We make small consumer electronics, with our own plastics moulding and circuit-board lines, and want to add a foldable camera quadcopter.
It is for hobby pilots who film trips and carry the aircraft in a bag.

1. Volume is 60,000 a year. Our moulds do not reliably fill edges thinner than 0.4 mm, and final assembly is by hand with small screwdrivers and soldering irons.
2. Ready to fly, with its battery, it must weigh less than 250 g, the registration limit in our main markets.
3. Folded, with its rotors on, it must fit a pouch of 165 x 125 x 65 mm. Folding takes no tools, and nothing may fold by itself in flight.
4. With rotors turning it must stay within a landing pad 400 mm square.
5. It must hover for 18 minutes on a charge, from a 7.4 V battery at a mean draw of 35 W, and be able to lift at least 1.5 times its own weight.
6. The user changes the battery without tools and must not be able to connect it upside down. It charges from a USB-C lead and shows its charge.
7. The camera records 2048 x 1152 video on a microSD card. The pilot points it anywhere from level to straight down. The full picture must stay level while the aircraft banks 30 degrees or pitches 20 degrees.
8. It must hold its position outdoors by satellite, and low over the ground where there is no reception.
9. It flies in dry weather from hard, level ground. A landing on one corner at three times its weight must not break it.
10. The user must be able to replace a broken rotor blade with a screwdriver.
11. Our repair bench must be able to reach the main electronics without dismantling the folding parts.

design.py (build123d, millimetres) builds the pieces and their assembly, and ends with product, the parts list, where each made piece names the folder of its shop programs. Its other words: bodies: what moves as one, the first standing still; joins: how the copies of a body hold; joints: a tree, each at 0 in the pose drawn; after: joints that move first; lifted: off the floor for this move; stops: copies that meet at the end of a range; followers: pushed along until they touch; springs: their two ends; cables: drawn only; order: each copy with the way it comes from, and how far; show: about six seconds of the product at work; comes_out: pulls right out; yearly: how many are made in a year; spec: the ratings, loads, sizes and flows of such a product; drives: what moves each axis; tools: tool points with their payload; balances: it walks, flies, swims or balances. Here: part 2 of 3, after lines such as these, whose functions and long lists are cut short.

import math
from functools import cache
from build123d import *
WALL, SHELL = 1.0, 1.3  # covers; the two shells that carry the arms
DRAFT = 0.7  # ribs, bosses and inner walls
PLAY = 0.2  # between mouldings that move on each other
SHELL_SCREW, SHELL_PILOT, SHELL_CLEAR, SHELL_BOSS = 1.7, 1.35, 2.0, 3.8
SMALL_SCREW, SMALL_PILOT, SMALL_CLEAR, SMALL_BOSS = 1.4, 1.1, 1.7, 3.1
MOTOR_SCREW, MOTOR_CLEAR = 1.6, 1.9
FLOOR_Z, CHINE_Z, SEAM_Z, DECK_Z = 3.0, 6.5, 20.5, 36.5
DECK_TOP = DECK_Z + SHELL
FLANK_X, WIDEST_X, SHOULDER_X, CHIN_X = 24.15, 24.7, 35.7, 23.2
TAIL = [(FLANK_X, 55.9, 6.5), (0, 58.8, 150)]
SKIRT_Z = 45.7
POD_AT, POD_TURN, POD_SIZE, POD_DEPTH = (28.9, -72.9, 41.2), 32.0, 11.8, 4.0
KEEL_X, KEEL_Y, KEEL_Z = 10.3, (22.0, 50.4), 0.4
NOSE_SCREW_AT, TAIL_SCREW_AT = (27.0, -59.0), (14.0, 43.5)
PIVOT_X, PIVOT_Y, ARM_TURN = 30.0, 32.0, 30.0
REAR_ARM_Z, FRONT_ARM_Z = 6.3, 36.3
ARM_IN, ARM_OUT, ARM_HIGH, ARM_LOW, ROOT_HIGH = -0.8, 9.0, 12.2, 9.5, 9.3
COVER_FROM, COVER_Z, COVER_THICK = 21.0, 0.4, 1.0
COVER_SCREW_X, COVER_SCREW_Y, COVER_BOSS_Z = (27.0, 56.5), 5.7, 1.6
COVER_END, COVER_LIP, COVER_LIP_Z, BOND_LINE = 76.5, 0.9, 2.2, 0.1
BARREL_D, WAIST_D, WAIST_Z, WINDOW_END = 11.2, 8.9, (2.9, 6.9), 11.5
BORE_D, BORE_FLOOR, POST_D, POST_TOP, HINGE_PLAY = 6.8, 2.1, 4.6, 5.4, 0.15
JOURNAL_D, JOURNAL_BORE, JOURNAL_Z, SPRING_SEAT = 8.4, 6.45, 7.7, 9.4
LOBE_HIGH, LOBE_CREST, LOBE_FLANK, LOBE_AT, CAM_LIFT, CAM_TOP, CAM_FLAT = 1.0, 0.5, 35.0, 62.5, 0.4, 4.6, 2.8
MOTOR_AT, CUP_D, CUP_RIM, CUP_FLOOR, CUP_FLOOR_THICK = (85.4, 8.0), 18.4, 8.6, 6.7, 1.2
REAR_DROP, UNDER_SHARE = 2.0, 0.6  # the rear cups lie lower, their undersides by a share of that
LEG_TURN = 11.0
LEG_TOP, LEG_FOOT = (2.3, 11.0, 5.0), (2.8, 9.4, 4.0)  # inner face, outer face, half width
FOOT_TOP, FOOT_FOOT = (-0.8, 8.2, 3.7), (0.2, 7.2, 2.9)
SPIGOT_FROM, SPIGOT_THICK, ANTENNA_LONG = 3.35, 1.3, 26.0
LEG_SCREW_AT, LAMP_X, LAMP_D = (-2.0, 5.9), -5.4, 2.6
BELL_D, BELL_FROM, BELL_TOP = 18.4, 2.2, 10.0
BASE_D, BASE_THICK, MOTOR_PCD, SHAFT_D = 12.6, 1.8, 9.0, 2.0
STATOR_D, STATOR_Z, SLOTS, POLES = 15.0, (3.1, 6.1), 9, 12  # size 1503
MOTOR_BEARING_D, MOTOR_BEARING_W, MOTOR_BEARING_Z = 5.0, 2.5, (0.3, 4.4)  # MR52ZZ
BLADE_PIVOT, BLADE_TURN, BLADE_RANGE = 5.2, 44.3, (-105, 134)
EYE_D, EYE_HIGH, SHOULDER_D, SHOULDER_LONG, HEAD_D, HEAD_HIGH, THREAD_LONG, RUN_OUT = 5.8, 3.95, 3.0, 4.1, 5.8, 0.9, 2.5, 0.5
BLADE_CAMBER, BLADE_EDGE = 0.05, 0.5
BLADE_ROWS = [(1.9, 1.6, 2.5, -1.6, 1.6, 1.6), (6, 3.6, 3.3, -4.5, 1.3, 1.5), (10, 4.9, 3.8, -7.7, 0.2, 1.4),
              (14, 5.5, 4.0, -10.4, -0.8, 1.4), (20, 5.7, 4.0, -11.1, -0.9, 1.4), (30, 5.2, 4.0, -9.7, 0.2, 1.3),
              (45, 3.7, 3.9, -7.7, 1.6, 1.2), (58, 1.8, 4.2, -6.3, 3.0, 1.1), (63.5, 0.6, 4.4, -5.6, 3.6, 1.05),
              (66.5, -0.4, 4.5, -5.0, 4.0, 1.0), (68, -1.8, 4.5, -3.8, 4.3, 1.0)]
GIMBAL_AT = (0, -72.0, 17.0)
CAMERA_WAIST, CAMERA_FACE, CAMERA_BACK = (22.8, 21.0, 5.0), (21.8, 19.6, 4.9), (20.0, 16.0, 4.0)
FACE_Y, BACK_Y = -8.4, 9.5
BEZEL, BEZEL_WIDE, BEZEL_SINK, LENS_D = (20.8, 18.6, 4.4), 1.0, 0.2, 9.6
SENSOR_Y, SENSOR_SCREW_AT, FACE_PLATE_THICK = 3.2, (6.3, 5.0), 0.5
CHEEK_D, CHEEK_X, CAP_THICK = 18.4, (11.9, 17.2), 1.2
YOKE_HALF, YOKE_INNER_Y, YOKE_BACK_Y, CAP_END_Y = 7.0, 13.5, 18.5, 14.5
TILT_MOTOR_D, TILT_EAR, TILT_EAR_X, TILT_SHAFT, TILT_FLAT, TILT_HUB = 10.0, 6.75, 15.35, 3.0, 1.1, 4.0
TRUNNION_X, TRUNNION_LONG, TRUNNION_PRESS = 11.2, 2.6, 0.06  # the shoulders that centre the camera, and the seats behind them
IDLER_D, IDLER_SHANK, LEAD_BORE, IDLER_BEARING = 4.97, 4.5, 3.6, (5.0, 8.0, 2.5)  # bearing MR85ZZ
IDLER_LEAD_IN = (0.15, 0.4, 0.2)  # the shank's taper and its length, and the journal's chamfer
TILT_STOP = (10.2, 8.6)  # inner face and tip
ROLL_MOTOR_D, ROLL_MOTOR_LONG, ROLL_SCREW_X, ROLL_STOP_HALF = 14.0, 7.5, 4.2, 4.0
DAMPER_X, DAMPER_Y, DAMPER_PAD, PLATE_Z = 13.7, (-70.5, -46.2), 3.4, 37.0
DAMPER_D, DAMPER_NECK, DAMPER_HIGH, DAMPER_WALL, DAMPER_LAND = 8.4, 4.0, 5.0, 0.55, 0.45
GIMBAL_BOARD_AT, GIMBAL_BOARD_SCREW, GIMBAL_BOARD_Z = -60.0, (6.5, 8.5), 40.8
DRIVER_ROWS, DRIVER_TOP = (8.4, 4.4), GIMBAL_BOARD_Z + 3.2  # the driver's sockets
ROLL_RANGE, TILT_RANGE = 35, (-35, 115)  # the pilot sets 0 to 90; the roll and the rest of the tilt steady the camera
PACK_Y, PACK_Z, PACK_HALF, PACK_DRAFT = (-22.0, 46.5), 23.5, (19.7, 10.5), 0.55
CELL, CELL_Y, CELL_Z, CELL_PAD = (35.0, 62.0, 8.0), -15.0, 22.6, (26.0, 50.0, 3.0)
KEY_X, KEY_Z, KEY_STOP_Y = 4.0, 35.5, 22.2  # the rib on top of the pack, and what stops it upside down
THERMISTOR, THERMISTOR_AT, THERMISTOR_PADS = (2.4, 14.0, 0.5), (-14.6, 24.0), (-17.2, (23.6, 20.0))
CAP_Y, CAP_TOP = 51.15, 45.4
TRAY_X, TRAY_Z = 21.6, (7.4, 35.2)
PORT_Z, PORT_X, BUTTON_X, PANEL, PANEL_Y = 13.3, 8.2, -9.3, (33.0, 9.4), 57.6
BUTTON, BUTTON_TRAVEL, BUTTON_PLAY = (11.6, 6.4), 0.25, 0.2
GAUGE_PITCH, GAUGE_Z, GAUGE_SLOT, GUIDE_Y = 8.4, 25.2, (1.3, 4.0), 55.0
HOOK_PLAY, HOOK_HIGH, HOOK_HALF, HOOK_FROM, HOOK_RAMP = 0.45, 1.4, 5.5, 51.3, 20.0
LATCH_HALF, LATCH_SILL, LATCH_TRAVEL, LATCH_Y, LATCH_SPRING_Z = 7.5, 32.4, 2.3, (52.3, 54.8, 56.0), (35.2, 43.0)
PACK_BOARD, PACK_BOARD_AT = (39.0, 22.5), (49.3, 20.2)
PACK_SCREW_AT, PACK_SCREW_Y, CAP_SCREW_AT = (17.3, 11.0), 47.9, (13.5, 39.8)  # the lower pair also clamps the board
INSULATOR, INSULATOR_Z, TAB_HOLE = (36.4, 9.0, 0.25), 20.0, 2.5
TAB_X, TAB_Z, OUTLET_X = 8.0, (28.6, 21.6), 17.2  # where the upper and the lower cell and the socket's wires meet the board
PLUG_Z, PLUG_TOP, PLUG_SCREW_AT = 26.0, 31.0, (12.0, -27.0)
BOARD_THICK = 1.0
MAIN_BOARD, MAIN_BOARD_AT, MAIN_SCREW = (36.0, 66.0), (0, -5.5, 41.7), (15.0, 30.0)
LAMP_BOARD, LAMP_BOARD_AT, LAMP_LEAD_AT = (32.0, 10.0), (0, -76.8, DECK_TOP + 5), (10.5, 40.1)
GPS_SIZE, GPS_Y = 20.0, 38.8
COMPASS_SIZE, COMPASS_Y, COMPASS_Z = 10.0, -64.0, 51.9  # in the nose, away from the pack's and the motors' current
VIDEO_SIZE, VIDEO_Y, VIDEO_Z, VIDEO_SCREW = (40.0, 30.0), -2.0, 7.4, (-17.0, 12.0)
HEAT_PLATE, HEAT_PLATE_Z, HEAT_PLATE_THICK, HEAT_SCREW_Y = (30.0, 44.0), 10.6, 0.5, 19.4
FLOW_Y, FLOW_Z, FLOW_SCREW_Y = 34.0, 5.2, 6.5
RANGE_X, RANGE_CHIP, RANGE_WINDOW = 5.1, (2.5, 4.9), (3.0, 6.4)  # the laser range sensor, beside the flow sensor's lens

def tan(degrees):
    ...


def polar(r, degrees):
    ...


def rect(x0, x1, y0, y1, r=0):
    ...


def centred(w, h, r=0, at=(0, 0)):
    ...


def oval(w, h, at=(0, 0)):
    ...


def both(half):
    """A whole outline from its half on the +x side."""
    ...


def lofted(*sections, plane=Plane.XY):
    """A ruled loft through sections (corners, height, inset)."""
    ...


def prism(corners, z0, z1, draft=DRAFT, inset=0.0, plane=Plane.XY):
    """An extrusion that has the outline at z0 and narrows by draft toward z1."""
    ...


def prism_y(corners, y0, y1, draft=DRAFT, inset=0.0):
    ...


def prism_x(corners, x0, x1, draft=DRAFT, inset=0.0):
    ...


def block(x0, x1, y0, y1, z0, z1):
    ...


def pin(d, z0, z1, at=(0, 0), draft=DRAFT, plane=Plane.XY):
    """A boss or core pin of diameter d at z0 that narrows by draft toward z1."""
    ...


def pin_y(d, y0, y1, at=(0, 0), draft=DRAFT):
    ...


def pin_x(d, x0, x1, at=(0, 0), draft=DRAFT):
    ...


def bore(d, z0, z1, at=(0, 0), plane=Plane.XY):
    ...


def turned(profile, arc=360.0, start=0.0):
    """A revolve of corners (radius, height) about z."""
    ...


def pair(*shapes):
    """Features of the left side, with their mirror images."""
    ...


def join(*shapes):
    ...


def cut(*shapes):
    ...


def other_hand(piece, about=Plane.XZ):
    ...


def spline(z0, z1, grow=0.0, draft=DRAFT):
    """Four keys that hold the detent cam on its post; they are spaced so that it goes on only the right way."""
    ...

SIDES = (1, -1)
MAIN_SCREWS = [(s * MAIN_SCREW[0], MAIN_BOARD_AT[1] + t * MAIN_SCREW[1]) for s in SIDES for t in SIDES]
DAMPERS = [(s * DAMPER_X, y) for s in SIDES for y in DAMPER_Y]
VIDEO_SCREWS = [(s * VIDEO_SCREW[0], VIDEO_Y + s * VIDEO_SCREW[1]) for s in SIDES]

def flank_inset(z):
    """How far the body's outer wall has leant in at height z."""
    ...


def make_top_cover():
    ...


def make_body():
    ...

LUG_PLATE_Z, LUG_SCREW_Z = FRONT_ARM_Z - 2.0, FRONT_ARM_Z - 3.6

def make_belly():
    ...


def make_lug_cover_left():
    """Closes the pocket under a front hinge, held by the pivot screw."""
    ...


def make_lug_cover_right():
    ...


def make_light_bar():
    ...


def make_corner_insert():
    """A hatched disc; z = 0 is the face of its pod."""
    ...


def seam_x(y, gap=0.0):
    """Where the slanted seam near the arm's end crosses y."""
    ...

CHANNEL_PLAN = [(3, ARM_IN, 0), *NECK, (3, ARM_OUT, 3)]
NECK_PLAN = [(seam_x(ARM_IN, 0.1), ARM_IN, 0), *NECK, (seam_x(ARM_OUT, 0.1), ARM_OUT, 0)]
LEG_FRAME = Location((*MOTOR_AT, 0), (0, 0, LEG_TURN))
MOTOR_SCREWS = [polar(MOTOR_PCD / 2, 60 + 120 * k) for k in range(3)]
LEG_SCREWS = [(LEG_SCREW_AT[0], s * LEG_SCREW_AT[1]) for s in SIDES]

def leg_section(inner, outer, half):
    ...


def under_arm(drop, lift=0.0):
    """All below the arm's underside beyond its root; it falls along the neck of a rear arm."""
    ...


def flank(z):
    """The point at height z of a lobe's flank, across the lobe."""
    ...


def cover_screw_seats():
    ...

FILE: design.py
@cache
def make_wire_cover_a():
    """Bonded in from barrel to cup, it makes the arm a closed box that resists twisting; the screws hold it while the epoxy cures."""
    low = COVER_Z - COVER_THICK
    with BuildPart() as part:
        join(prism([(COVER_FROM + 0.1, ARM_IN), (seam_x(ARM_IN), ARM_IN), (seam_x(ARM_OUT), ARM_OUT), (COVER_FROM + 0.1, ARM_OUT)], COVER_Z, low, 15))
        # tongues under the root and the neck, and a lip along each wall
        inset = WALL + BOND_LINE
        tray = prism(CHANNEL_PLAN, 0.1, COVER_LIP_Z, 0, inset) - prism(CHANNEL_PLAN, COVER_Z + 0.9, COVER_LIP_Z + 1, 0, inset + COVER_LIP)
        tray -= [bore(BARREL_D - 0.75 + 2 * BOND_LINE, -1, ARM_HIGH), block(COVER_END, 110, -10, 30, -1, ARM_HIGH), block(COVER_FROM + 2.5, 110, -10, 30, -1, COVER_Z)]
        tray -= [block(0, 8, -10, 30, COVER_Z + 0.9, ARM_HIGH), block(COVER_FROM + 2.5, seam_x(ARM_OUT) - 2.5, ARM_IN + inset + COVER_LIP, ARM_OUT - inset - COVER_LIP, -1, ARM_HIGH)]
        join(tray - [block(x - 2, x + 2, COVER_SCREW_Y, ARM_OUT, COVER_BOSS_Z, ARM_HIGH) for x in COVER_SCREW_X])
        join(*(bore(4.8, low + 0.5, COVER_BOSS_Z, (x, COVER_SCREW_Y)) for x in COVER_SCREW_X))
        cut(*cover_screw_seats(), *(bore(SMALL_CLEAR, low, COVER_BOSS_Z + 1, (x, COVER_SCREW_Y)) for x in COVER_SCREW_X))
    return part.part


def make_wire_cover_b():
    return other_hand(make_wire_cover_a())


def stem(drop, wall=0.0):
    """The leg or foot below its plate, or with wall the hollow in it."""
    top, foot, ground = (FOOT_TOP, FOOT_FOOT, -REAR_ARM_Z) if drop else (LEG_TOP, LEG_FOOT, -FRONT_ARM_Z)
    upper, lower = leg_section(*top), leg_section(*foot)
    if wall:
        return LEG_FRAME * lofted((lower, ground + wall + 0.2, wall), (upper, COVER_Z - drop * UNDER_SHARE + 0.1, wall - 0.05))
    return LEG_FRAME * lofted((lower, ground, 0.5), (lower, ground + 0.5, 0), (upper, COVER_Z - drop * (UNDER_SHARE + 0.2), 0))


def landing_leg(drop):
    """A hollow leg or foot on the plate that closes the arm's neck and cup from below."""
    top = COVER_Z - drop * UNDER_SHARE
    with BuildPart() as part:
        join(prism(NECK_PLAN, COVER_Z, top - COVER_THICK, 0, 0.1) & under_arm(drop))
        cut(under_arm(drop, -COVER_THICK))
        join(pin(CUP_D, top, top - COVER_THICK, MOTOR_AT, 25), stem(drop))
        cut(stem(drop, WALL))
        cut(*(LEG_FRAME * bore(d, top - 2, top + 1, at) for d, at in [(LAMP_D, (LAMP_X, 0)), *((SMALL_CLEAR, at) for at in LEG_SCREWS)]))
    return part.part


@cache
def make_leg_a():
    return landing_leg(0)


@cache
def make_foot_a():
    return landing_leg(REAR_DROP)


def make_leg_b():
    return other_hand(make_leg_a())


def make_foot_b():
    return other_hand(make_foot_a())


@cache
def make_detent_cam():
    """Slides on the post's keys. Open and folded it still stands on the flanks of the lobes, and so presses the arm onto its stop."""
    edge = [(-y - 0.02, z) for y, z in (flank(BORE_FLOOR), flank(BORE_FLOOR + LOBE_HIGH + 0.25))]
    side = prism_x([*edge, (2 * BORE_D, edge[1][1]), (2 * BORE_D, BORE_FLOOR)], -BORE_D, BORE_D, 0).rotate(Axis.Z, LOBE_AT)
    groove = side & side.mirror(Plane.YZ)
    with BuildPart() as part:
        join(bore(BORE_D - 0.3, BORE_FLOOR + CAM_LIFT, CAM_TOP))
        cut(spline(0, CAM_TOP + 1, 0.06, 0), groove, groove.rotate(Axis.Z, 180))
        cut(block(CAM_FLAT, BORE_D, -2, 2, CAM_TOP - 1, CAM_TOP + 1))  # sinks the gate
    return part.part


def coil_spring(outer, wire, fitted):
    with BuildPart() as part:
        Cylinder(outer / 2, fitted, align=(Align.CENTER, Align.CENTER, Align.MIN))
        Hole(outer / 2 - wire)
    return part.part


DETENT_SPRING = dict(outer=6.3, wire=0.8, fitted=SPRING_SEAT - CAM_TOP)
LATCH_SPRING = dict(outer=2.3, wire=0.3, fitted=LATCH_SPRING_Z[1] - LATCH_SPRING_Z[0])


def make_detent_spring():
    return coil_spring(**DETENT_SPRING)


def make_latch_spring():
    return coil_spring(**LATCH_SPRING)


# ---------------------------------------------------------------- Rotors
def camber_line(row, t):
    """The point of a blade section's middle line at t, from 0 at the leading to 1 at the trailing edge."""
    x, y0, z0, y1, z1, _ = row
    return Vector(x, y0 + (y1 - y0) * t, z0 + (z1 - z0) * t + 4 * BLADE_CAMBER * (y0 - y1) * t * (1 - t))


def blade_rows(count=36):
    """Sections at even steps, on curves that pass through BLADE_ROWS without overshooting them."""
    spans = list(zip(BLADE_ROWS, BLADE_ROWS[1:]))
    steps = [math.hypot(b[0] - a[0], 3 * max(abs(b[1] - a[1]), abs(b[3] - a[3]))) for a, b in spans]
    rates = [[(v - u) / h for u, v in zip(a, b)] for (a, b), h in zip(spans, steps)]
    slopes = [rates[0], *([2 * p * q / (p + q) if p * q > 0 else 0 for p, q in zip(a, b)] for a, b in zip(rates, rates[1:])), rates[-1]]
    rows = []
    for i in range(count):
        s, k = i * sum(steps) / (count - 1), 0
        while k < len(steps) - 1 and s > steps[k]:
            s, k = s - steps[k], k + 1
        t, h = s / steps[k], steps[k]
        rows.append([(1 + 2 * t) * (1 - t) ** 2 * a + t * (1 - t) ** 2 * h * p + t * t * (3 - 2 * t) * b + t * t * (t - 1) * h * q
                     for a, b, p, q in zip(*spans[k], slopes[k], slopes[k + 1])])
    return rows


def blade_section(row):
    """An aerofoil: a round nose, thickest at three tenths of the chord, and tapered to the trailing edge."""
    steps, swell = (0, 0.02, 0.1, 0.3, 0.55, 0.8, 0.93, 1), (0, 0.5, 0.87, 1, 0.95, 0.68, 0.38, 0)
    upper, lower = ([camber_line(row, t) + Vector(0, 0, s * (row[5] * k + BLADE_EDGE * t ** 4) / 2) for t, k in zip(steps, swell)] for s in SIDES)
    run = [math.sqrt(t) for t in steps]
    skin = Edge.make_spline(lower[:0:-1] + upper, parameters=[-u for u in run[:0:-1]] + run)
    return Wire([skin, Edge.make_line(upper[-1], lower[-1])])


@cache
def make_blade_ccw():
    """Turns anticlockwise seen from above; the origin is its pivot on the bell's top."""
    low = (SHOULDER_LONG - EYE_HIGH) / 2
    with BuildPart() as part:
        join(Solid.make_loft([blade_section(row) for row in blade_rows()]))
        join(bore(EYE_D, low, low + EYE_HIGH))
        cut(bore(SHOULDER_D + 0.15, -1, SHOULDER_LONG + 1))
    return part.part


def make_blade_cw():
    return other_hand(make_blade_ccw())


RECESS = [p for k in range(4) for p in (polar(0.4, 90 * k - 45), polar(1.1, 90 * k - 13), polar(1.1, 90 * k + 13))]
RECESS_DEEP = 1.4


@cache
def make_blade_screw():
    """M2 shoulder screw; the shoulder stands on z = 0."""
    top = SHOULDER_LONG + HEAD_HIGH
    with BuildPart() as part:
        join(turned([(0, -THREAD_LONG), (0.8, -THREAD_LONG), (1, 0.2 - THREAD_LONG), (1, 0), (SHOULDER_D / 2, 0), (SHOULDER_D / 2, SHOULDER_LONG),
                     (HEAD_D / 2, SHOULDER_LONG, 0.2), (HEAD_D / 2, top, 0.3), (0, top)]))
        cut(prism(RECESS, top - RECESS_DEEP, top + 1, 0))
    return part.part


def make_motor_base():
    with BuildPart() as part:
        join(bore(BASE_D, 0, BASE_THICK), bore(MOTOR_BEARING_D + 1.2, 0, MOTOR_BEARING_Z[1] + MOTOR_BEARING_W))
        cut(bore(MOTOR_BEARING_D - 1, -1, BELL_TOP), bore(MOTOR_BEARING_D, -1, MOTOR_BEARING_Z[0] + MOTOR_BEARING_W), bore(MOTOR_BEARING_D, MOTOR_BEARING_Z[1], BELL_TOP))
        cut(*(bore(MOTOR_SCREW, -1, BASE_THICK + 0.1, at) for at in MOTOR_SCREWS))
    return part.part


def make_motor_stator():
    """Nine wound teeth."""
    low, high = STATOR_Z
    with BuildPart() as part:
        join(bore(MOTOR_BEARING_D + 2.4, low, high))
        coil = prism_x(rect(-1.25, 1.25, low - 0.8, high + 0.8, 0.9), 3.9, 6.6, 0) + block(3, 7, -0.6, 0.6, low, high)
        shoe = turned(rect(6.8, STATOR_D / 2, low, high), 32, -16)
        join(*((coil + shoe).rotate(Axis.Z, 360 / SLOTS * k) for k in range(SLOTS)))
        cut(bore(MOTOR_BEARING_D + 1.2, 0, BELL_TOP))
    return part.part


def make_motor_bell():
    r, inside = BELL_D / 2, BELL_D / 2 - 0.7
    with BuildPart() as part:
        join(turned([(SHAFT_D / 2, 7.0), (2, 7.0), (2, 9.0), (inside, 9.0), (inside, BELL_FROM), (r, BELL_FROM), (r, BELL_TOP, 0.9), (SHAFT_D / 2, BELL_TOP)]))
        window = prism([(2.6, 0, 0.5), (*polar(7.9, -27), 0.7), (8.3, 0, 6), (*polar(7.9, 27), 0.7)], 8.5, BELL_TOP + 1, 0)
        cut(*(window.rotate(Axis.Z, turn) for turn in (55, 125, 235, 305)))
        join(*(bore(3.8, BELL_TOP - THREAD_LONG - 0.1, BELL_TOP, (s * BLADE_PIVOT, 0)) for s in SIDES))
        cut(*(bore(d, low, BELL_TOP + 1, (s * BLADE_PIVOT, 0)) for s in SIDES for d, low in ((2.0, 6), (2.2, BELL_TOP - RUN_OUT))))
    return part.part


def make_motor_magnets():
    """A ring of twelve poles."""
    inner, outer = STATOR_D / 2 + 0.2, BELL_D / 2 - 0.7
    with BuildPart() as part:
        join(turned(rect(inner, outer, STATOR_Z[0] - 0.3, STATOR_Z[1] + 0.3)))
        with PolarLocations(inner, POLES):
            Box(1.0, 0.6, 20, mode=Mode.SUBTRACT)
    return part.part


def make_motor_shaft():
    """With its clip under the lower bearing."""
    r = SHAFT_D / 2
    with BuildPart() as part:
        join(turned([(0, -0.7), (r, -0.7), (r, -0.15), (1.8, -0.15), (1.8, 0.25), (r, 0.25), (r, BELL_TOP), (0, BELL_TOP)]))
    return part.part


def ring(bore_d, outer_d, wide):
    with BuildPart() as part:
        join(turned(rect(bore_d / 2, outer_d / 2, 0, wide)))
    return part.part


def make_motor_bearing():
    return ring(SHAFT_D + 0.04, MOTOR_BEARING_D, MOTOR_BEARING_W)


def make_arm_lamp():
    with BuildPart() as part:
        join(prism(centred(3.6, 4.6, 0.4), 0, 0.8, 0), bore(LAMP_D - 0.1, -COVER_THICK, 0))
    return part.part


def make_antenna():
    with BuildPart() as part:
        join(block(0, 0.4, -1.3, 1.3, -ANTENNA_LONG, 0))
    return part.part


# ---------------------------------------------------------------- Camera and gimbal
SENSOR_SCREWS = [(s * SENSOR_SCREW_AT[0], s * SENSOR_SCREW_AT[1]) for s in SIDES]
TILT_EARS = [polar(TILT_EAR, turn) for turn in (90, 270)]
GIMBAL_BOARD_SCREWS = [(s * GIMBAL_BOARD_SCREW[0], GIMBAL_BOARD_AT + s * GIMBAL_BOARD_SCREW[1]) for s in SIDES]
POST_Y = GIMBAL_AT[1] + YOKE_BACK_Y + ROLL_MOTOR_LONG
CAMERA_SPLIT = 3.3


def camera_half(end, y, wall=0.0):
    """From the camera's waist to its face or back at y; with wall, the room inside."""
    way = math.copysign(1, y - CAMERA_SPLIT)
    sections = [(centred(*CAMERA_WAIST), -CAMERA_SPLIT, wall), (centred(*end), way * (wall or 0.6) - y, wall)]
    if way < 0:
        sections.insert(1, (centred(*CAMERA_WAIST), CAMERA_SPLIT + 0.8, wall + 0.1))
    return lofted(*sections, *([] if wall else [(centred(*end), -y, 0.15)]), plane=Plane.XZ)


def tilt_shaft(x0, x1, grow=0.0):
    """The tilt motor's shaft with its flat."""
    return bore(TILT_SHAFT + 2 * grow, x0, x1, plane=Plane.YZ) & block(x0, x1, -3, 3, -3, TILT_FLAT + grow)


def trunnion_seats(reach):
    """The press seats of the tilt shaft and the idler pin, each with the spot face that its shoulder stops on."""
    inner = TRUNNION_X - TRUNNION_LONG - 0.3
    return (tilt_shaft(inner, reach, -TRUNNION_PRESS / 2) + pin_x(TILT_HUB + 0.3, TRUNNION_X, reach, draft=0),
            pin_x(IDLER_SHANK - TRUNNION_PRESS, -inner, -reach, draft=0) + pin_x(IDLER_D + 0.2, -TRUNNION_X, -reach, draft=0))


@cache
def make_camera_shell():
    half = CAMERA_WAIST[0] / 2
    with BuildPart() as part:
        join(camera_half(CAMERA_FACE, FACE_Y))
        cut(camera_half(CAMERA_FACE, FACE_Y, WALL + BEZEL_SINK))
        cut(prism_y(centred(*BEZEL), FACE_Y - 1, FACE_Y + BEZEL_SINK, 0, -0.05), bore(LENS_D + 0.2, 0, 1 - FACE_Y, plane=Plane.XZ))
        # seats of the tilt shaft and the idler pin, and the sensor board's bosses
        pad = prism_y(rect(TRUNNION_X - TRUNNION_LONG - 0.1, half, -3.6, 3.6), FACE_Y, CAMERA_SPLIT) & camera_half(CAMERA_FACE, FACE_Y, 0.5)
        join(*pair(pad))
        cut(*trunnion_seats(half + 1))
        for at in SENSOR_SCREWS:
            join(pin_y(SMALL_BOSS + 0.2, FACE_Y + 0.6, SENSOR_Y, at))
            cut(pin_y(SMALL_PILOT + 0.04, SENSOR_Y + 0.1, SENSOR_Y - 5, at))
    return part.part


@cache
def make_camera_back():
    seat = SENSOR_Y + 0.8
    with BuildPart() as part:
        join(camera_half(CAMERA_BACK, BACK_Y))
        cut(camera_half(CAMERA_BACK, BACK_Y, WALL + 0.1))
        for at in SENSOR_SCREWS:
            join(pin_y(5.3, BACK_Y, seat, at) & camera_half(CAMERA_BACK, BACK_Y, 0.5))
            cut(pin_y(3.1, BACK_Y + 1, seat + 1.0, at), pin_y(SMALL_CLEAR, seat - 1, seat + 2, at, 0))
    return part.part


@cache
def make_bezel():
    with BuildPart() as part:
        join(prism_y(centred(*BEZEL), FACE_Y + BEZEL_SINK, FACE_Y - 0.8, 0))
        cut(prism_y(centred(*BEZEL), FACE_Y + 1, FACE_Y - 1, 0, BEZEL_WIDE))
        fillet(part.edges().group_by(Axis.Y)[0], 0.3)
    return part.part


FACE_PLATE = (BEZEL[0] - 2 * BEZEL_WIDE - 0.1, BEZEL[1] - 2 * BEZEL_WIDE - 0.1, BEZEL[2] - BEZEL_WIDE)


def make_face_plate():
    """Glossy film inside the bezel, round the lens."""
    with BuildPart() as part:
        with BuildSketch():
            RectangleRounded(*FACE_PLATE)
            Circle(LENS_D / 2 + 0.1, mode=Mode.SUBTRACT)
        extrude(amount=FACE_PLATE_THICK)
    return part.part


def make_camera_module():
    """Looks along z; the sensor board's front lies on z = 0, and the gyro on its back."""
    front = SENSOR_Y - FACE_Y + 0.1
    with BuildPart() as part:
        join(prism(centred(17, 14, 1.6), -0.8, 0, 0), prism(centred(9, 9, 1), 0, 4.2, 0), bore(LENS_D, 4.2, front), block(-1.5, 1.5, -1.5, 1.5, -1.7, -0.8))
        cut(pin(4, front + 0.1, front - 0.6, draft=66), *(bore(SMALL_CLEAR, -1, 1, at) for at in SENSOR_SCREWS))
    return part.part


def keyhole(x0, x1, wall=0.0, draft=0.0):
    """A cheek with the side of the yoke behind it."""
    arm = [(0, -YOKE_HALF), (CAP_END_Y, 0.25 - YOKE_HALF, 0.4 + wall), (CAP_END_Y, YOKE_HALF - 0.25, 0.4 + wall), (0, YOKE_HALF)]
    return pin_x(CHEEK_D - 2 * wall, x0, x1, draft=draft) + prism_x(arm, x0, x1, draft, wall)


def yoke_channel():
    return prism_y(rect(-CHEEK_X[0] + 0.05, CHEEK_X[0] - 0.05, WALL - YOKE_HALF + 0.3, YOKE_HALF - WALL - 0.3), YOKE_INNER_Y - 1, YOKE_BACK_Y - 1.2, 1)


def yoke_holes(s):
    """What passes through the floor of the cheek on side s: the wires' window, and the holes for shaft and screws or for the idler."""
    start, end = s * (CHEEK_X[0] - 0.6), s * (CHEEK_X[0] + WALL + 0.6)
    window = prism_x(rect(YOKE_INNER_Y - 4.2, YOKE_INNER_Y - 0.3, -2.5, 2.5, 1), start, end, 0)
    if s < 0:
        return [window, pin_x(IDLER_BEARING[1] - 1.2, start, end, draft=0)]
    return [window, pin_x(TILT_HUB + 0.8, start, end, draft=0), *(pin_x(SMALL_PILOT + 0.04, TILT_EAR_X + 0.1, start, at) for at in TILT_EARS)]


@cache
def make_yoke():
    inner, outer = CHEEK_X
    floor = inner + WALL + 0.1
    with BuildPart() as part:
        join(*pair(pin_x(CHEEK_D, inner - 0.5, outer, draft=0)))
        plan = both([(outer, 0), (outer, CAP_END_Y + 0.1), (outer + CAP_THICK - 0.2, CAP_END_Y + 0.1), (outer + CAP_THICK - 0.3, YOKE_BACK_Y, 3.5)])
        join(prism(plan, -10, 10, 0) & prism_y(rect(-25, 25, -YOKE_HALF, YOKE_HALF), 0, YOKE_BACK_Y, 1))
        cut(prism_y(rect(-inner + 0.1, inner - 0.1, -15, 15), YOKE_INNER_Y, -12, -0.55), yoke_channel())
        cut(*pair(keyhole(outer + 0.1, floor, WALL, DRAFT)))
        cut(*pair(prism_y(rect(inner + 0.9, inner + 3.6, -5.4, 5.4, 0.6), YOKE_BACK_Y + 0.1, CAP_END_Y + 0.1, 1)))  # cored corners
        # stops that keep a camera turned by hand from winding up its lead
        join(*pair(prism_y(rect(TILT_STOP[0], inner + 0.5, YOKE_HALF - 1.35, YOKE_HALF - 0.3), YOKE_INNER_Y + 0.1, TILT_STOP[1])))
        # left cheek: the tilt motor's bosses; right cheek: the idler bearing's seat and the wire's window
        boss = prism_x(rect(-1.7, 1.7, TILT_MOTOR_D / 2 + 0.4, CHEEK_D / 2 - 0.4, 1.2), floor - 0.3, TILT_EAR_X)
        join(boss, boss.mirror(Plane.XY))
        join(pin_x(IDLER_BEARING[1] + 2.2, 0.3 - floor, -floor - IDLER_BEARING[2]))
        cut(pin_x(IDLER_BEARING[1] + 0.12, -floor, -outer - 1, draft=0), *yoke_holes(1), *yoke_holes(-1))
        cut(*(pin_y(d, YOKE_INNER_Y, YOKE_BACK_Y + 1, (x, 0), 0) for d, x in ((LEAD_BORE, 0), (MOTOR_CLEAR, ROLL_SCREW_X), (MOTOR_CLEAR, -ROLL_SCREW_X))))
    return part.part


@cache
def make_cheek_cap():
    outer = CHEEK_X[1]
    with BuildPart() as part:
        join(keyhole(outer, outer + CAP_THICK))
        chamfer(part.faces().sort_by(Axis.X)[-1].edges().filter_by(GeomType.CIRCLE).sort_by(SortBy.LENGTH)[-1], 0.6)
        cut(pin_x(CHEEK_D - 2.2, outer - 1, outer + 0.2, draft=0))
        # locating ribs
        join(*(block(outer - 0.9, outer + 0.3, 8, 12.5, z - 0.5, z + 0.5) for z in (YOKE_HALF - 1.85, 1.85 - YOKE_HALF)))
        join(block(outer - 0.9, outer + 0.3, -CHEEK_D / 2 + 1.25, -CHEEK_D / 2 + 2.25, -1.5, 1.5))
    return part.part


IDLER_ENDS = TRUNNION_X - TRUNNION_LONG, CHEEK_X[0] + WALL + 0.1 + IDLER_BEARING[2]


@cache
def make_idler_pin():
    """Pressed into the camera up to its shoulder, and a dry slip fit in its bearing; the lead's plugs, 2.5 wide, pass the bore lengthwise."""
    (tip, end), (taper, taper_long, edge), r, shank, way = IDLER_ENDS, IDLER_LEAD_IN, IDLER_D / 2, IDLER_SHANK / 2, LEAD_BORE / 2
    with BuildPart() as part:
        join(turned([(way, tip), (shank - taper, tip), (shank, tip + taper_long), (shank, TRUNNION_X), (r, TRUNNION_X), (r, end - edge), (r - edge, end), (way, end)]))
    return part.part


def make_idler_bearing_inner():
    return ring(IDLER_BEARING[0], 6.0, IDLER_BEARING[2])


def make_idler_bearing_outer():
    return ring(6.1, *IDLER_BEARING[1:])


def make_tilt_motor_stator():
    """Its flange, which carries the Hall sensors, centres it in the cheek."""
    flange = pin_x(CHEEK_D - 2 * WALL - 0.15, TILT_EAR_X, TILT_EAR_X + 0.6, draft=0) & block(0, 30, -CHEEK_D, 2.5, -CHEEK_D, CHEEK_D)
    with BuildPart() as part:
        join(flange, pin_x(TILT_MOTOR_D, TILT_EAR_X, TILT_EAR_X + 1.6, draft=0))
        join(pin_x(TILT_MOTOR_D - 2.4, TILT_EAR_X - 1.2, TILT_EAR_X, draft=0))
        cut(pin_x(TILT_SHAFT + 0.06, 0, 30, draft=0), *(pin_x(SMALL_CLEAR, 0, 30, at, 0) for at in TILT_EARS))
    return part.part


def make_tilt_motor_rotor():
    low = CHEEK_X[0] + WALL + 0.4
    with BuildPart() as part:
        join(pin_x(TILT_MOTOR_D, low, TILT_EAR_X - 0.1, draft=0))
        cut(pin_x(TILT_MOTOR_D - 2.1, TILT_EAR_X - 1.3, TILT_EAR_X, draft=0))
        join(tilt_shaft(TRUNNION_X - TRUNNION_LONG, low), pin_x(TILT_HUB, TRUNNION_X, low, draft=0), pin_x(TILT_SHAFT, low, TILT_EAR_X + 1.5, draft=0))
    return part.part


def make_roll_motor_stator():
    back = YOKE_BACK_Y + ROLL_MOTOR_LONG
    with BuildPart() as part:
        join(pin_y(ROLL_MOTOR_D, back, back - 2.1, draft=0), pin_y(ROLL_MOTOR_D - 2.6, back - 2, YOKE_BACK_Y + 2.2, draft=0))
        cut(pin_y(LEAD_BORE + 1.06, 0, back + 1, draft=0), *(pin_y(MOTOR_SCREW, back + 1, back - 2.6, (s * ROLL_SCREW_X, 0), 0) for s in SIDES))
    return part.part


def make_roll_motor_rotor():
    back = YOKE_BACK_Y + ROLL_MOTOR_LONG
    with BuildPart() as part:
        join(pin_y(ROLL_MOTOR_D, YOKE_BACK_Y, back - 2.3, draft=0))
        cut(pin_y(ROLL_MOTOR_D - 2.2, YOKE_BACK_Y + 2.1, back, draft=0))
        join(pin_y(LEAD_BORE + 1, YOKE_BACK_Y + 1, back - 0.3, draft=0))
        cut(pin_y(LEAD_BORE, 0, back + 1, draft=0), *(pin_y(MOTOR_SCREW, YOKE_BACK_Y - 1, YOKE_BACK_Y + 2.2, (s * ROLL_SCREW_X, 0), 0) for s in SIDES))
    return part.part


def bracket_holes():
    return [pin_y(d, POST_Y - 1, POST_Y + 3, (x, GIMBAL_AT[2]), 0) for d, x in ((LEAD_BORE + 0.6, 0), (MOTOR_CLEAR, ROLL_SCREW_X), (MOTOR_CLEAR, -ROLL_SCREW_X))]


def bracket_notch():
    return prism(rect(-3, 3, POST_Y + 1.2, POST_Y + 5), PLATE_Z - 1, PLATE_Z + 2, 0)

@cache
def make_gimbal_bracket():
    """The damping plate with the post that carries the roll motor."""
    (front, rear), top, x, pad = DAMPER_Y, PLATE_Z + SHELL, DAMPER_X + DAMPER_PAD, DAMPER_PAD
    foot = GIMBAL_AT[2] - ROLL_MOTOR_D / 2
    with BuildPart() as part:
        join(prism(both([(x, front - pad, 3), (x, front + pad, 3), (9.5, front + 5, 2), (9.5, rear - 5, 2), (x, rear - pad, 3), (x, rear + 3.6, 3)]), PLATE_Z, top, 0))
        post = prism_y(both([(7.2, foot, 6.5), (8.6, PLATE_Z + 0.5)]), POST_Y, POST_Y + 3.3, 0)
        join(post & prism_x([(POST_Y, foot - 1), (POST_Y + 2.6, foot - 1), (POST_Y + 3.3, top), (POST_Y, top)], -10, 10, 0))
        cut(prism_y(both([(7.2, foot, 6.5), (8.6, PLATE_Z + 1)]), POST_Y + 1.2, POST_Y + 4, 0, WALL))
        cut(*bracket_holes(), *(bore(DAMPER_NECK, PLATE_Z - 1, top + 1, at) for at in DAMPERS))
        cut(bracket_notch())
        # two gussets brace the post, and reach over the yoke's back to stop the roll each way
        z = GIMBAL_AT[2] + (YOKE_HALF - 0.3 + ROLL_STOP_HALF * math.sin(math.radians(ROLL_RANGE))) / math.cos(math.radians(ROLL_RANGE)) + 0.05
        join(*pair(prism_y(rect(ROLL_STOP_HALF - 1.1, ROLL_STOP_HALF, z, PLATE_Z + 0.5), GIMBAL_AT[1] + YOKE_BACK_Y - 2, POST_Y + 0.5, -0.55)))
        join(*(pin(SMALL_BOSS + 0.1, top - 0.5, GIMBAL_BOARD_Z, at) for at in GIMBAL_BOARD_SCREWS))
        cut(*(pin(SMALL_PILOT + 0.04, GIMBAL_BOARD_Z + 0.1, PLATE_Z - 0.1, at) for at in GIMBAL_BOARD_SCREWS))
    return part.part


def with_lower_half(upper):
    return [*upper, *((c[0], -c[1], *c[2:]) for c in reversed(upper))]


def damper_bore():
    neck, ball = DAMPER_NECK / 2 - DAMPER_WALL, DAMPER_HIGH / 2 - DAMPER_LAND - DAMPER_WALL
    return with_lower_half([(neck, DAMPER_HIGH / 2 + SHELL + 1), (neck, ball, 0.3), (DAMPER_D / 2 - DAMPER_WALL, ball, ball - 0.05)])


@cache
def make_damper():
    """A thin-walled hollow ball of 30 Shore A with a neck and a head at each end: 0.2 N/mm, so the gimbal bounces at 35 Hz and the rotors hover at 120."""
    half, neck = DAMPER_HIGH / 2, DAMPER_NECK / 2
    ball, head = half - DAMPER_LAND, half + SHELL
    outside = [(neck, head + 1), (neck + 0.5, head + 0.4), (neck + 0.5, head), (neck, head), (neck, half), (neck + 0.5, half), (neck + 0.5, ball), (DAMPER_D / 2, ball, ball - 0.05)]
    with BuildPart() as part:
        join(turned([*with_lower_half(outside), *damper_bore()[::-1]]))
    return part.part


# ---------------------------------------------------------------- Battery
GAUGE_X = [GAUGE_PITCH * (k - 1.5) for k in range(4)]
PACK_SCREWS = [(s * PACK_SCREW_AT[0], PACK_SCREW_AT[1]) for s in SIDES]
CAP_SCREWS = [(s * CAP_SCREW_AT[0], CAP_SCREW_AT[1]) for s in SIDES]
PACK_BOARD_FACE = PACK_BOARD_AT[0] + BOARD_THICK
SWITCH_HIGH = 2.5
SOCKET = (14.0, 5.0)


def cap_form(wall=0.0):
    """The battery's end cap: it bulges at the belly's seam and is bevelled underneath."""
    def plan(half, back):
        return both([(0, TAIL[1][1] + back, 140), (half - 0.15 - 0.02 * (TAIL[0][1] + back - CAP_Y), TAIL[0][1] + back, TAIL[0][2]), (half + 0.05, CAP_Y - 10, 0)])
    top = FLANK_X - flank_inset(CAP_TOP)
    sections = [(plan(WIDEST_X - 0.6, 0.5), FLOOR_Z + 0.4 + wall, wall + 2.2), (plan(WIDEST_X - 0.6, 0.5), CHINE_Z + 0.4 * wall, wall),
                (plan(WIDEST_X, 1.9), SEAM_Z, wall), (plan(top, -0.3), CAP_TOP + 0.2 - wall, wall)]
    lean = prism_y(rect(-40, 40, FLOOR_Z + 0.45 + wall, CAP_TOP - wall), CAP_Y - bool(wall), 70, DRAFT)
    return lofted(*sections) & lean


def panel_recess(wall=0.0):
    return prism_y(oval(PANEL[0] + 2 * wall, PANEL[1] + 2 * wall, (0, PORT_Z)), PANEL_Y - 0.6 - wall, PANEL_Y + 4, -12)


def cap_windows():
    floor = PANEL_Y - 2
    port = prism_y(oval(9.2, 3.4, (PORT_X, PORT_Z)), floor, PANEL_Y + 1, 0)  # USB Type-C receptacle, 8.94 x 3.16 outside
    button = prism_y(oval(BUTTON[0] + 0.3, BUTTON[1] + 0.3, (BUTTON_X, PORT_Z)), floor, PANEL_Y + 1, 0)
    gauge = [prism_y(oval(*GAUGE_SLOT, (x, GAUGE_Z)), floor, 62, 0) for x in GAUGE_X]
    latch = prism_y(rect(-LATCH_HALF - PLAY, LATCH_HALF + PLAY, LATCH_SILL, CAP_TOP + 3, 1), CAP_Y - 1, 62, -DRAFT, 0.06)
    return [port, button, latch, *gauge]


@cache
def make_battery_cap():
    with BuildPart() as part:
        join(cap_form())
        cut(cap_form(WALL))
        join(panel_recess(WALL) & cap_form(0.5))
        # rails for the latch, and bosses for the four screws that close the pack
        join(*pair(prism_y(rect(LATCH_HALF + 0.4, LATCH_HALF + 2.7, LATCH_SILL - 1, CAP_TOP - 0.5), 61, LATCH_Y[2] + 0.1, 0) & cap_form(0.5)))
        join(*(pin_y(SMALL_BOSS + 0.3, 61, CAP_Y, at) & cap_form(0.5) for at in PACK_SCREWS), *(pin_y(SMALL_BOSS, CAP_Y, PACK_BOARD_FACE, at, 0) for at in PACK_SCREWS))
        cut(*(pin_y(SMALL_PILOT + 0.04, PACK_BOARD_FACE - 0.1, PACK_BOARD_FACE + 4.8, at) for at in PACK_SCREWS))
        join(*(pin_y(SMALL_BOSS + 0.3, 61, CAP_Y + WALL, at) & cap_form(0.5) for at in CAP_SCREWS))
        cut(*(pin_y(SMALL_PILOT + 0.04, CAP_Y + WALL - 0.1, CAP_Y + 4.8, at) for at in CAP_SCREWS))
        cut(panel_recess(), *cap_windows())
    return part.part


def case_room():
    sleeve = prism_y(centred(2 * PACK_HALF[0], 2 * PACK_HALF[1], 1.6, (0, PACK_Z)), PACK_Y[1] + 1.5, PACK_Y[0] + WALL, PACK_DRAFT, WALL - 0.02)
    return sleeve + prism_y(rect(-TRAY_X, TRAY_X, *TRAY_Z, 2.5), CAP_Y + 2, PACK_Y[1] + WALL, DRAFT, WALL - 0.1)


def pack_screw_seats():
    return [pin_y(3.0, PACK_Y[1] - 1, PACK_SCREW_Y, at, 0) for at in PACK_SCREWS]


@cache
def make_battery_case():
    """A sleeve for the cells, a tray in which the board lies open to the soldering iron, and a flange that the cap is screwed to."""
    with BuildPart() as part:
        join(prism_y(centred(2 * PACK_HALF[0], 2 * PACK_HALF[1], 1.6, (0, PACK_Z)), PACK_Y[1], PACK_Y[0], PACK_DRAFT))
        chamfer(part.edges().group_by(Axis.Y)[0], 0.5)
        join(prism_y(rect(-TRAY_X, TRAY_X, *TRAY_Z, 2.5), CAP_Y, PACK_Y[1]))
        join(cap_form(WALL) & block(-30, 30, CAP_Y, CAP_Y + WALL, 0, 50))
        cut(case_room(), prism_y(centred(*SOCKET, 0.5, (0, PLUG_Z)), PACK_Y[0] - 1, PACK_Y[0] + 2, 0))
        # ribs behind the board, where the button and the plug push, and beside it; the blade that lifts the latch's spring off its ledges
        join(*(block(x - 0.5, x + 0.5, PACK_Y[1] + 0.5, PACK_BOARD_AT[0] - 0.15, TRAY_Z[0] + 0.5, PORT_Z + 0.3) for x in (BUTTON_X, PORT_X - 5.5, PORT_X + 5.5)))
        x, y = PACK_BOARD[0] / 2, PACK_BOARD_AT[0]
        join(*pair(prism([(x - 0.6, PACK_Y[1] + 0.5), (TRAY_X - 0.5, PACK_Y[1] + 0.5), (TRAY_X - 0.5, y + 1), (x + 0.15, y + 1), (x + 0.15, y - 0.05), (x - 0.6, y - 0.05)], GAUGE_Z, GAUGE_Z + WALL, 0)))
        seat, root, tip = LATCH_SPRING_Z[0], PACK_Y[1] + 0.5, LATCH_Y[1] - 0.1
        join(prism_x([(root, seat - 1.7), (tip, seat - 1.4), (tip, seat - 0.3), (tip - 0.3, seat), (CAP_Y + WALL, seat), (root, seat - 0.7)], -1, 1, 0) & prism_y(rect(-0.6, 0.6, 20, 50), root, tip, 0.55))
        # screw cups and holes; the notch that the latch's hook sinks into
        join(*(pin_y(4.9, PACK_Y[1] + 0.3, PACK_BOARD_AT[0], at) - block(-30, 30, 0, 60, PACK_Z - PACK_HALF[1] + 0.6, 50) for at in PACK_SCREWS))
        cut(*pack_screw_seats(), *(pin_y(SMALL_CLEAR, PACK_Y[1], CAP_Y + 2, at, 0) for at in PACK_SCREWS + CAP_SCREWS))
        cut(block(-HOOK_HALF - 0.4, HOOK_HALF + 0.4, CAP_Y - 1, CAP_Y + 2, CAP_TOP - WALL - LATCH_TRAVEL - 0.2, 50))
        # the key, off centre on top
        key = prism_y(rect(KEY_X - 0.45, KEY_X + 0.45, PLUG_TOP, KEY_Z), PACK_Y[0] + 0.6, CAP_Y + 0.5, -PACK_DRAFT)
        join(key - case_room())
    return part.part


LEDGE_Z = CAP_TOP - 5.3


def latch_recess():
    return prism_y(rect(-6.6, 6.6, LEDGE_Z, LEDGE_Z + 4, 0.6), 60, LATCH_Y[2] + 0.1, 5)


def nail_groove():
    """Leaves a lip on the ledge, by which the finger that presses the latch draws the pack out."""
    return prism_y(rect(-5.8, 5.8, LEDGE_Z - 0.8, LEDGE_Z + 0.6), LATCH_Y[0] - 1, LATCH_Y[2] + 0.75)


@cache
def make_latch():
    front, plate, back = LATCH_Y
    low, top = LATCH_SILL + LATCH_TRAVEL, CAP_TOP - 0.1
    with BuildPart() as part:
        join(prism_y(rect(-LATCH_HALF, LATCH_HALF, low, top, 0.9), back, 62, 1) & cap_form())
        join(prism_y(rect(-LATCH_HALF - 2.5, LATCH_HALF + 2.5, LATCH_SILL - 0.6, CAP_TOP - WALL - 0.1, 0.5), back, plate, 0))
        # the pocket holds the spring squeezed between the hook and two ledges until the pack is closed
        ledge = LATCH_SPRING_Z[0] - 0.2
        join(*pair(prism_y([(0.7, ledge - WALL), (2.5, ledge - WALL), (2.5, top - 1), (1.3, top - 1), (1.3, ledge), (0.7, ledge)], plate, front, 0)))
        # the hook with its lead-in
        crest, neck = SKIRT_Z + HOOK_HIGH, CAP_TOP - WALL
        hook = [(HOOK_FROM, neck), (front, neck), (front, LATCH_SPRING_Z[1]), (back, LATCH_SPRING_Z[1] - 0.04), (back, crest), (back - 0.3, crest),
                (HOOK_FROM, crest - (back - 0.3 - HOOK_FROM) * tan(HOOK_RAMP))]
        join(prism_x(hook, -6, 6, 0) & prism_y(rect(-HOOK_HALF, HOOK_HALF, 30, 60), back, HOOK_FROM))
        cut(latch_recess(), nail_groove())
    return part.part


@cache
def make_button():
    face, inside = PANEL_Y - 0.3, PANEL_Y - 0.6 - WALL - BUTTON_PLAY
    at = (BUTTON_X, PORT_Z)
    with BuildPart() as part:
        join(prism_y(oval(*BUTTON, at), inside, face, 0))
        fillet(part.edges().group_by(Axis.Y)[-1], 0.3)
        join(prism_y(oval(BUTTON[0] + 1.6, BUTTON[1] + 1.6, at), inside, inside - 0.9, 0), pin_y(2.2, inside - 0.5, PACK_BOARD_FACE + SWITCH_HIGH, at))
    return part.part


@cache
def make_light_guide():
    """Four pipes on one bar carry the charge lamps' light to the cap's slots."""
    bar = GUIDE_Y
    with BuildPart() as part:
        join(prism_y(centred(3 * GAUGE_PITCH + 3, 3.2, 0.5, (0, GAUGE_Z)), bar, bar + 1.1, 0))
        for x in GAUGE_X:
            at = (x, GAUGE_Z)
            join(prism_y(oval(GAUGE_SLOT[0] - 0.06, GAUGE_SLOT[1] - 0.06, at), bar + 1.1, 62, 0.55) & cap_form())
            join(prism_y(centred(2.4, 4.8, 0.5, at), bar + 1.1, PACK_BOARD_FACE + 1.6, 3))
    return part.part


def make_cell():
    with BuildPart() as part:
        join(prism_y(centred(CELL[0], CELL[2], 1.5), 0, CELL[1], 0))
    return part.part


def make_cell_pad():
    """Foam, squeezed by a third, that holds the cells down and leaves them room to swell."""
    return bare_board(CELL_PAD[:2], 3, thick=CELL_PAD[2])


TAB_HOLES = [(s * TAB_X, INSULATOR_Z - TAB_Z[1]) for s in SIDES]


def make_cell_insulator():
    """Film between the cells' ends and the board."""
    return bare_board(INSULATOR[:2], 1.5, TAB_HOLES, INSULATOR[2], TAB_HOLE)


def make_thermistor():
    """A film thermistor, taped on the upper cell."""
    with BuildPart() as part:
        join(prism(centred(*THERMISTOR[:2], 0.5), 0, THERMISTOR[2], 0))
    return part.part


BLADE_CONTACTS = (-5, -2.5, 2.5, 5)


def make_battery_socket():
    y = PACK_Y[0]
    with BuildPart() as part:
        join(prism_y(centred(*SOCKET, 0.5, (0, PLUG_Z)), y, y + WALL, 0, 0.03), prism_y(centred(SOCKET[0] + 2, SOCKET[1] + 2, 0.5, (0, PLUG_Z)), y + WALL, y + 5.5, 0))
        cut(*(block(x - 0.3, x + 0.3, y - 1, y + 5, PLUG_Z - 1.7, PLUG_Z + 1.7) for x in BLADE_CONTACTS))
        cut(*(prism_y(centred(0.6, 3.4, at=(x, PLUG_Z)), y + 0.8, y - 0.1, -35) for x in BLADE_CONTACTS))  # lead-ins
    return part.part


def make_battery_plug():
    y, (x, ear_y) = PACK_Y[0] - 0.05, PLUG_SCREW_AT
    with BuildPart() as part:
        join(block(-8.5, 8.5, y - 8, y, PLUG_Z - 3.5, PLUG_TOP), prism(oval(2 * x + 4.4, 4.4, (0, ear_y)), PLUG_TOP - 1.5, PLUG_TOP, 0))
        for blade in (centred(0.5, 3, at=(c, PLUG_Z)) for c in BLADE_CONTACTS):
            join(prism_y(blade, y, y + 4, 0), prism_y(blade, y + 4, y + 4.5, 18))
        cut(*pair(bore(SHELL_CLEAR, PLUG_Z, DECK_Z, PLUG_SCREW_AT)))
    return part.part


def make_switch_body():
    with BuildPart() as part:
        join(prism(centred(4.2, 3.2, 0.3), 0, 1.8, 0))
        cut(bore(2.1, 0.8, 2))
    return part.part


def make_switch_plunger():
    with BuildPart() as part:
        join(bore(2.0, 0.8 + BUTTON_TRAVEL, SWITCH_HIGH))
    return part.part


def make_usb_socket():
    """USB Type-C receptacle, upright: mouth 8.34 x 2.56."""
    high = PANEL_Y - 0.9 - PACK_BOARD_FACE
    with BuildPart() as part:
        join(prism(oval(8.94, 3.16), 0, high, 0))
        cut(prism(oval(8.34, 2.56), 0.4, high + 1, 0))
        join(prism(centred(6.7, 0.7), 0.3, high - 1.6, 0))
    return part.part


# ---------------------------------------------------------------- Boards, modules and screws
def bare_board(size, r, holes=(), thick=BOARD_THICK, hole=SMALL_CLEAR):
    with BuildPart() as part:
        with BuildSketch():
            RectangleRounded(*size, r)
            if holes:
                with Locations(*holes):
                    Circle(hole / 2, mode=Mode.SUBTRACT)
        extrude(amount=thick)
    return part.part


MAIN_HOLES = [(x, y - MAIN_BOARD_AT[1]) for x, y in MAIN_SCREWS]
PACK_HOLES = [(x, PACK_BOARD_AT[1] - z) for x, z in PACK_SCREWS]


def make_main_board():
    return bare_board(MAIN_BOARD, 2, MAIN_HOLES)


def make_pack_board():
    return bare_board(PACK_BOARD, 2, PACK_HOLES)


def make_lamp_board():
    return bare_board(LAMP_BOARD, 0.5)


def make_heat_plate():
    return bare_board(HEAT_PLATE, 3, [(0, s * HEAT_SCREW_Y) for s in SIDES], HEAT_PLATE_THICK)


def module(size, holes, *parts):
    """A bought module: its board on z = 0, and blocks (w, h, z0, z1, x, y) for what stands on it."""
    with BuildPart() as part:
        join(prism(centred(*size, 1), 0, 0.8, 0), *(prism(centred(w, h, 0.4, (x, y)), z0, z1, 0) for w, h, z0, z1, x, y in parts))
        cut(*(bore(SMALL_CLEAR, -1, 2, at) for at in holes))
    return part.part


def make_gps_module():
    return module((GPS_SIZE, GPS_SIZE), [], (GPS_SIZE - 1, GPS_SIZE - 1, 0.8, 2.8, 0, 0), (18, 18, 2.8, 6.8, 0, 0))


def make_compass_module():
    return module((COMPASS_SIZE, COMPASS_SIZE), [], (3, 3, 0.8, 1.8, 0, 0))


def make_video_module():
    """Shield can on top; underneath the socket for a microSD card, 15 x 11 x 1."""
    return module(VIDEO_SIZE, [(x, y - VIDEO_Y) for x, y in VIDEO_SCREWS], (26, 20, 0.8, 2.7, 0, 0), (13.5, 13, -2.5, 0, 13, 0), (3.5, 9, 0.8, 3, -17.5, -6))


def make_thermal_pad():
    with BuildPart() as part:
        Box(22, 17, HEAT_PLATE_Z - VIDEO_Z - 2.7, align=(Align.CENTER, Align.CENTER, Align.MIN))
    return part.part


def make_flow_sensor():
    """Looks along z."""
    with BuildPart() as part:
        add(module((13, 17), [(0, s * FLOW_SCREW_Y) for s in SIDES], (6, 6, 0.8, 2.8, 0, 0), (*RANGE_CHIP, 0.8, 2.4, RANGE_X, 0), (3, 6, -2.2, 0, -4.5, 0)))
        join(bore(5, 2, FLOW_Z + 0.3 - KEEL_Z))
    return part.part


def make_gimbal_driver():
    """With top-entry sockets for all the gimbal's leads, which are reached with the cover off."""
    rows = (11, 3.4, 0.8, 3.2, -2, DRIVER_ROWS[0]), (9, 3.4, 0.8, 3.2, 0, DRIVER_ROWS[1])
    return module((17, 21), [(x, y - GIMBAL_BOARD_AT) for x, y in GIMBAL_BOARD_SCREWS], (6, 6, 0.8, 1.8, 0, -3), *rows, *((2.6, 9, 0.8, 3.2, s * 6.6, 0) for s in SIDES))


def screw(d, long, head_d, head_high, point):
    """A pan head screw with a cross recess; the head bears on z = 0."""
    with BuildPart() as part:
        join(turned([(0, -long), (point[0], -long), (d / 2, point[1] - long), (d / 2, 0), (head_d / 2, 0), (head_d / 2, head_high, head_high / 2), (0, head_high)]))
        cut(prism([(x * d / 3, y * d / 3) for x, y in RECESS], head_high * 0.4, head_high + 1, 0))
    return part.part


def tapping_screw(d, long):
    return screw(d, long, 1.9 * d, 0.83 * d, (0.1 * d, 0.8 * d))


def machine_screw(long):
    return screw(MOTOR_SCREW, long, 3.2, 1.3, (0.6, 0.2))


# ---------------------------------------------------------------- Places
UP, DOWN, FORE, AFT, LEFT, RIGHT = (0, 0, 1), (0, 0, -1), (0, -1, 0), (0, 1, 0), (1, 0, 0), (-1, 0, 0)
CORNERS = {"front left": (1, -1), "front right": (-1, -1), "rear left": (1, 1), "rear right": (-1, 1)}
FRONT, REAR = list(CORNERS)[:2], list(CORNERS)[2:]
GIMBAL = Location(GIMBAL_AT)


def hand(corner):
    """1 for the arms of shape A, whose rotors turn anticlockwise; -1 for their mirror images."""
    return math.prod(CORNERS[corner])


def drop(corner):
    return REAR_DROP * (corner in REAR)


def of_hand(sign, corners=CORNERS):
    return [c for c in corners if hand(c) == sign]


def on_arm(corner, x=0.0, y=0.0, z=0.0, turn=0.0):
    sx, sy = CORNERS[corner]
    heading = math.degrees(math.atan2(sy * tan(ARM_TURN), sx))
    root = Location((sx * PIVOT_X, sy * PIVOT_Y, REAR_ARM_Z if corner in REAR else FRONT_ARM_Z), (0, 0, heading))
    return root * Location((x, hand(corner) * y, z), (0, 0, hand(corner) * turn))


def on_cup(corner, x=0.0, y=0.0, z=0.0):
    return on_arm(corner, *MOTOR_AT, z - drop(corner), LEG_TURN) * Pos(x, hand(corner) * y)


def on_plate(corner, x, y, z=0.0):
    return on_cup(corner, x, y, COVER_Z + z + drop(corner) * (1 - UNDER_SHARE))


def on_motor(corner, z=0.0):
    return on_cup(corner, z=CUP_FLOOR + z)


def on_rotor(corner):
    sx, sy = CORNERS[corner]
    return Location(on_motor(corner).position, (0, 0, math.degrees(math.atan2(sy * tan(BLADE_TURN), -sx))))


def on_pivots(corners):
    return [on_rotor(c) * Rot(0, 0, turn) * Pos(BLADE_PIVOT, 0, BELL_TOP) for c in corners for turn in (0, 180)]


def facing(at, way):
    """The place of a piece whose own z points along way."""
    return Plane(at, z_dir=way).location


def from_behind(x, y, z):
    return Location((x, y, z), (-90, 0, 0))


def spot(place):
    return [round(v, 3) for v in place.position]


def heading(place, way):
    return [round(v, 4) for v in (place * Location(way)).position - place.position]


def on_gimbal(x, y, z):
    return spot(GIMBAL * Pos(x, y, z))


FLIP = Rot(180, 0, 0)
POD_PLACES = [Plane((s * POD_AT[0], *POD_AT[1:]), (*polar(1, s * POD_TURN), 0), (*polar(1, s * POD_TURN - 90), 0)).location for s in SIDES]
SPRING_AT = (0, (LATCH_Y[0] + LATCH_Y[1]) / 2, LATCH_SPRING_Z[0])
IDLER_PLACE = GIMBAL * facing((-CHEEK_X[0] - WALL - 0.1, 0, 0), RIGHT)
PIVOT_SEAT = {c: LUG_SCREW_Z - FRONT_ARM_Z if c in FRONT else -1.5 for c in CORNERS}

if __name__ == "__main__":
    shell_screw, pivot_screw = tapping_screw(SHELL_SCREW, 6), tapping_screw(SHELL_SCREW, 14)
    small_screw, long_screw = (tapping_screw(SMALL_SCREW, long) for long in (4, 6))
    motor_screw, blade_screw, damper, cell, insert = machine_screw(3), make_blade_screw(), make_damper(), make_cell(), make_corner_insert()
    cover_a, cover_b, blade_ccw, blade_cw = make_wire_cover_a(), make_wire_cover_b(), make_blade_ccw(), make_blade_cw()
    base, stator, bell, magnets, shaft, bearing = make_motor_base(), make_motor_stator(), make_motor_bell(), make_motor_magnets(), make_motor_shaft(), make_motor_bearing()
    cam, spring, lamp, antenna, cap = make_detent_cam(), make_detent_spring(), make_arm_lamp(), make_antenna(), make_cheek_cap()
    assembly = Compound(children=[
        Location() * make_belly(),  # Belly shell-1
        Location() * make_body(),  # Main body-1
        Location() * make_top_cover(),  # Top cover-1
        Location() * make_lug_cover_left(),  # Hinge cover left-1
        Location() * make_lug_cover_right(),  # Hinge cover right-1
        Location() * make_light_bar(),  # Light bar-1
        *[place * insert for place in POD_PLACES],  # Corner insert
        *[facing((s * NOSE_SCREW_AT[0], NOSE_SCREW_AT[1], DECK_Z - 1.1), DOWN) * shell_screw for s in SIDES],  # Nose screw
        *[facing((s * TAIL_SCREW_AT[0], TAIL_SCREW_AT[1], DECK_Z), DOWN) * shell_screw for s in SIDES],  # Tail screw
        Location(MAIN_BOARD_AT) * make_main_board(),  # Main board-1
        *[Location((*at, MAIN_BOARD_AT[2] + BOARD_THICK)) * small_screw for at in MAIN_SCREWS],  # Main board screw
        Location(LAMP_BOARD_AT, (90, 0, 0)) * make_lamp_board(),  # Lamp board-1
        Location((0, GPS_Y, DECK_TOP)) * make_gps_module(),  # GPS module-1
        Location((0, COMPASS_Y, COMPASS_Z)) * FLIP * make_compass_module(),  # Compass module-1
        Location() * make_battery_plug(),  # Battery plug-1
        *[facing((s * PLUG_SCREW_AT[0], PLUG_SCREW_AT[1], PLUG_TOP - 1.5), DOWN) * shell_screw for s in SIDES],  # Plug screw
        Location((0, VIDEO_Y, VIDEO_Z)) * make_video_module(),  # Video module-1
        *[Location((*at, VIDEO_Z + 0.8)) * small_screw for at in VIDEO_SCREWS],  # Video screw
        Location((0, VIDEO_Y, VIDEO_Z + 2.7)) * make_thermal_pad(),  # Thermal pad-1
        Location((0, VIDEO_Y, HEAT_PLATE_Z)) * make_heat_plate(),  # Heat plate-1
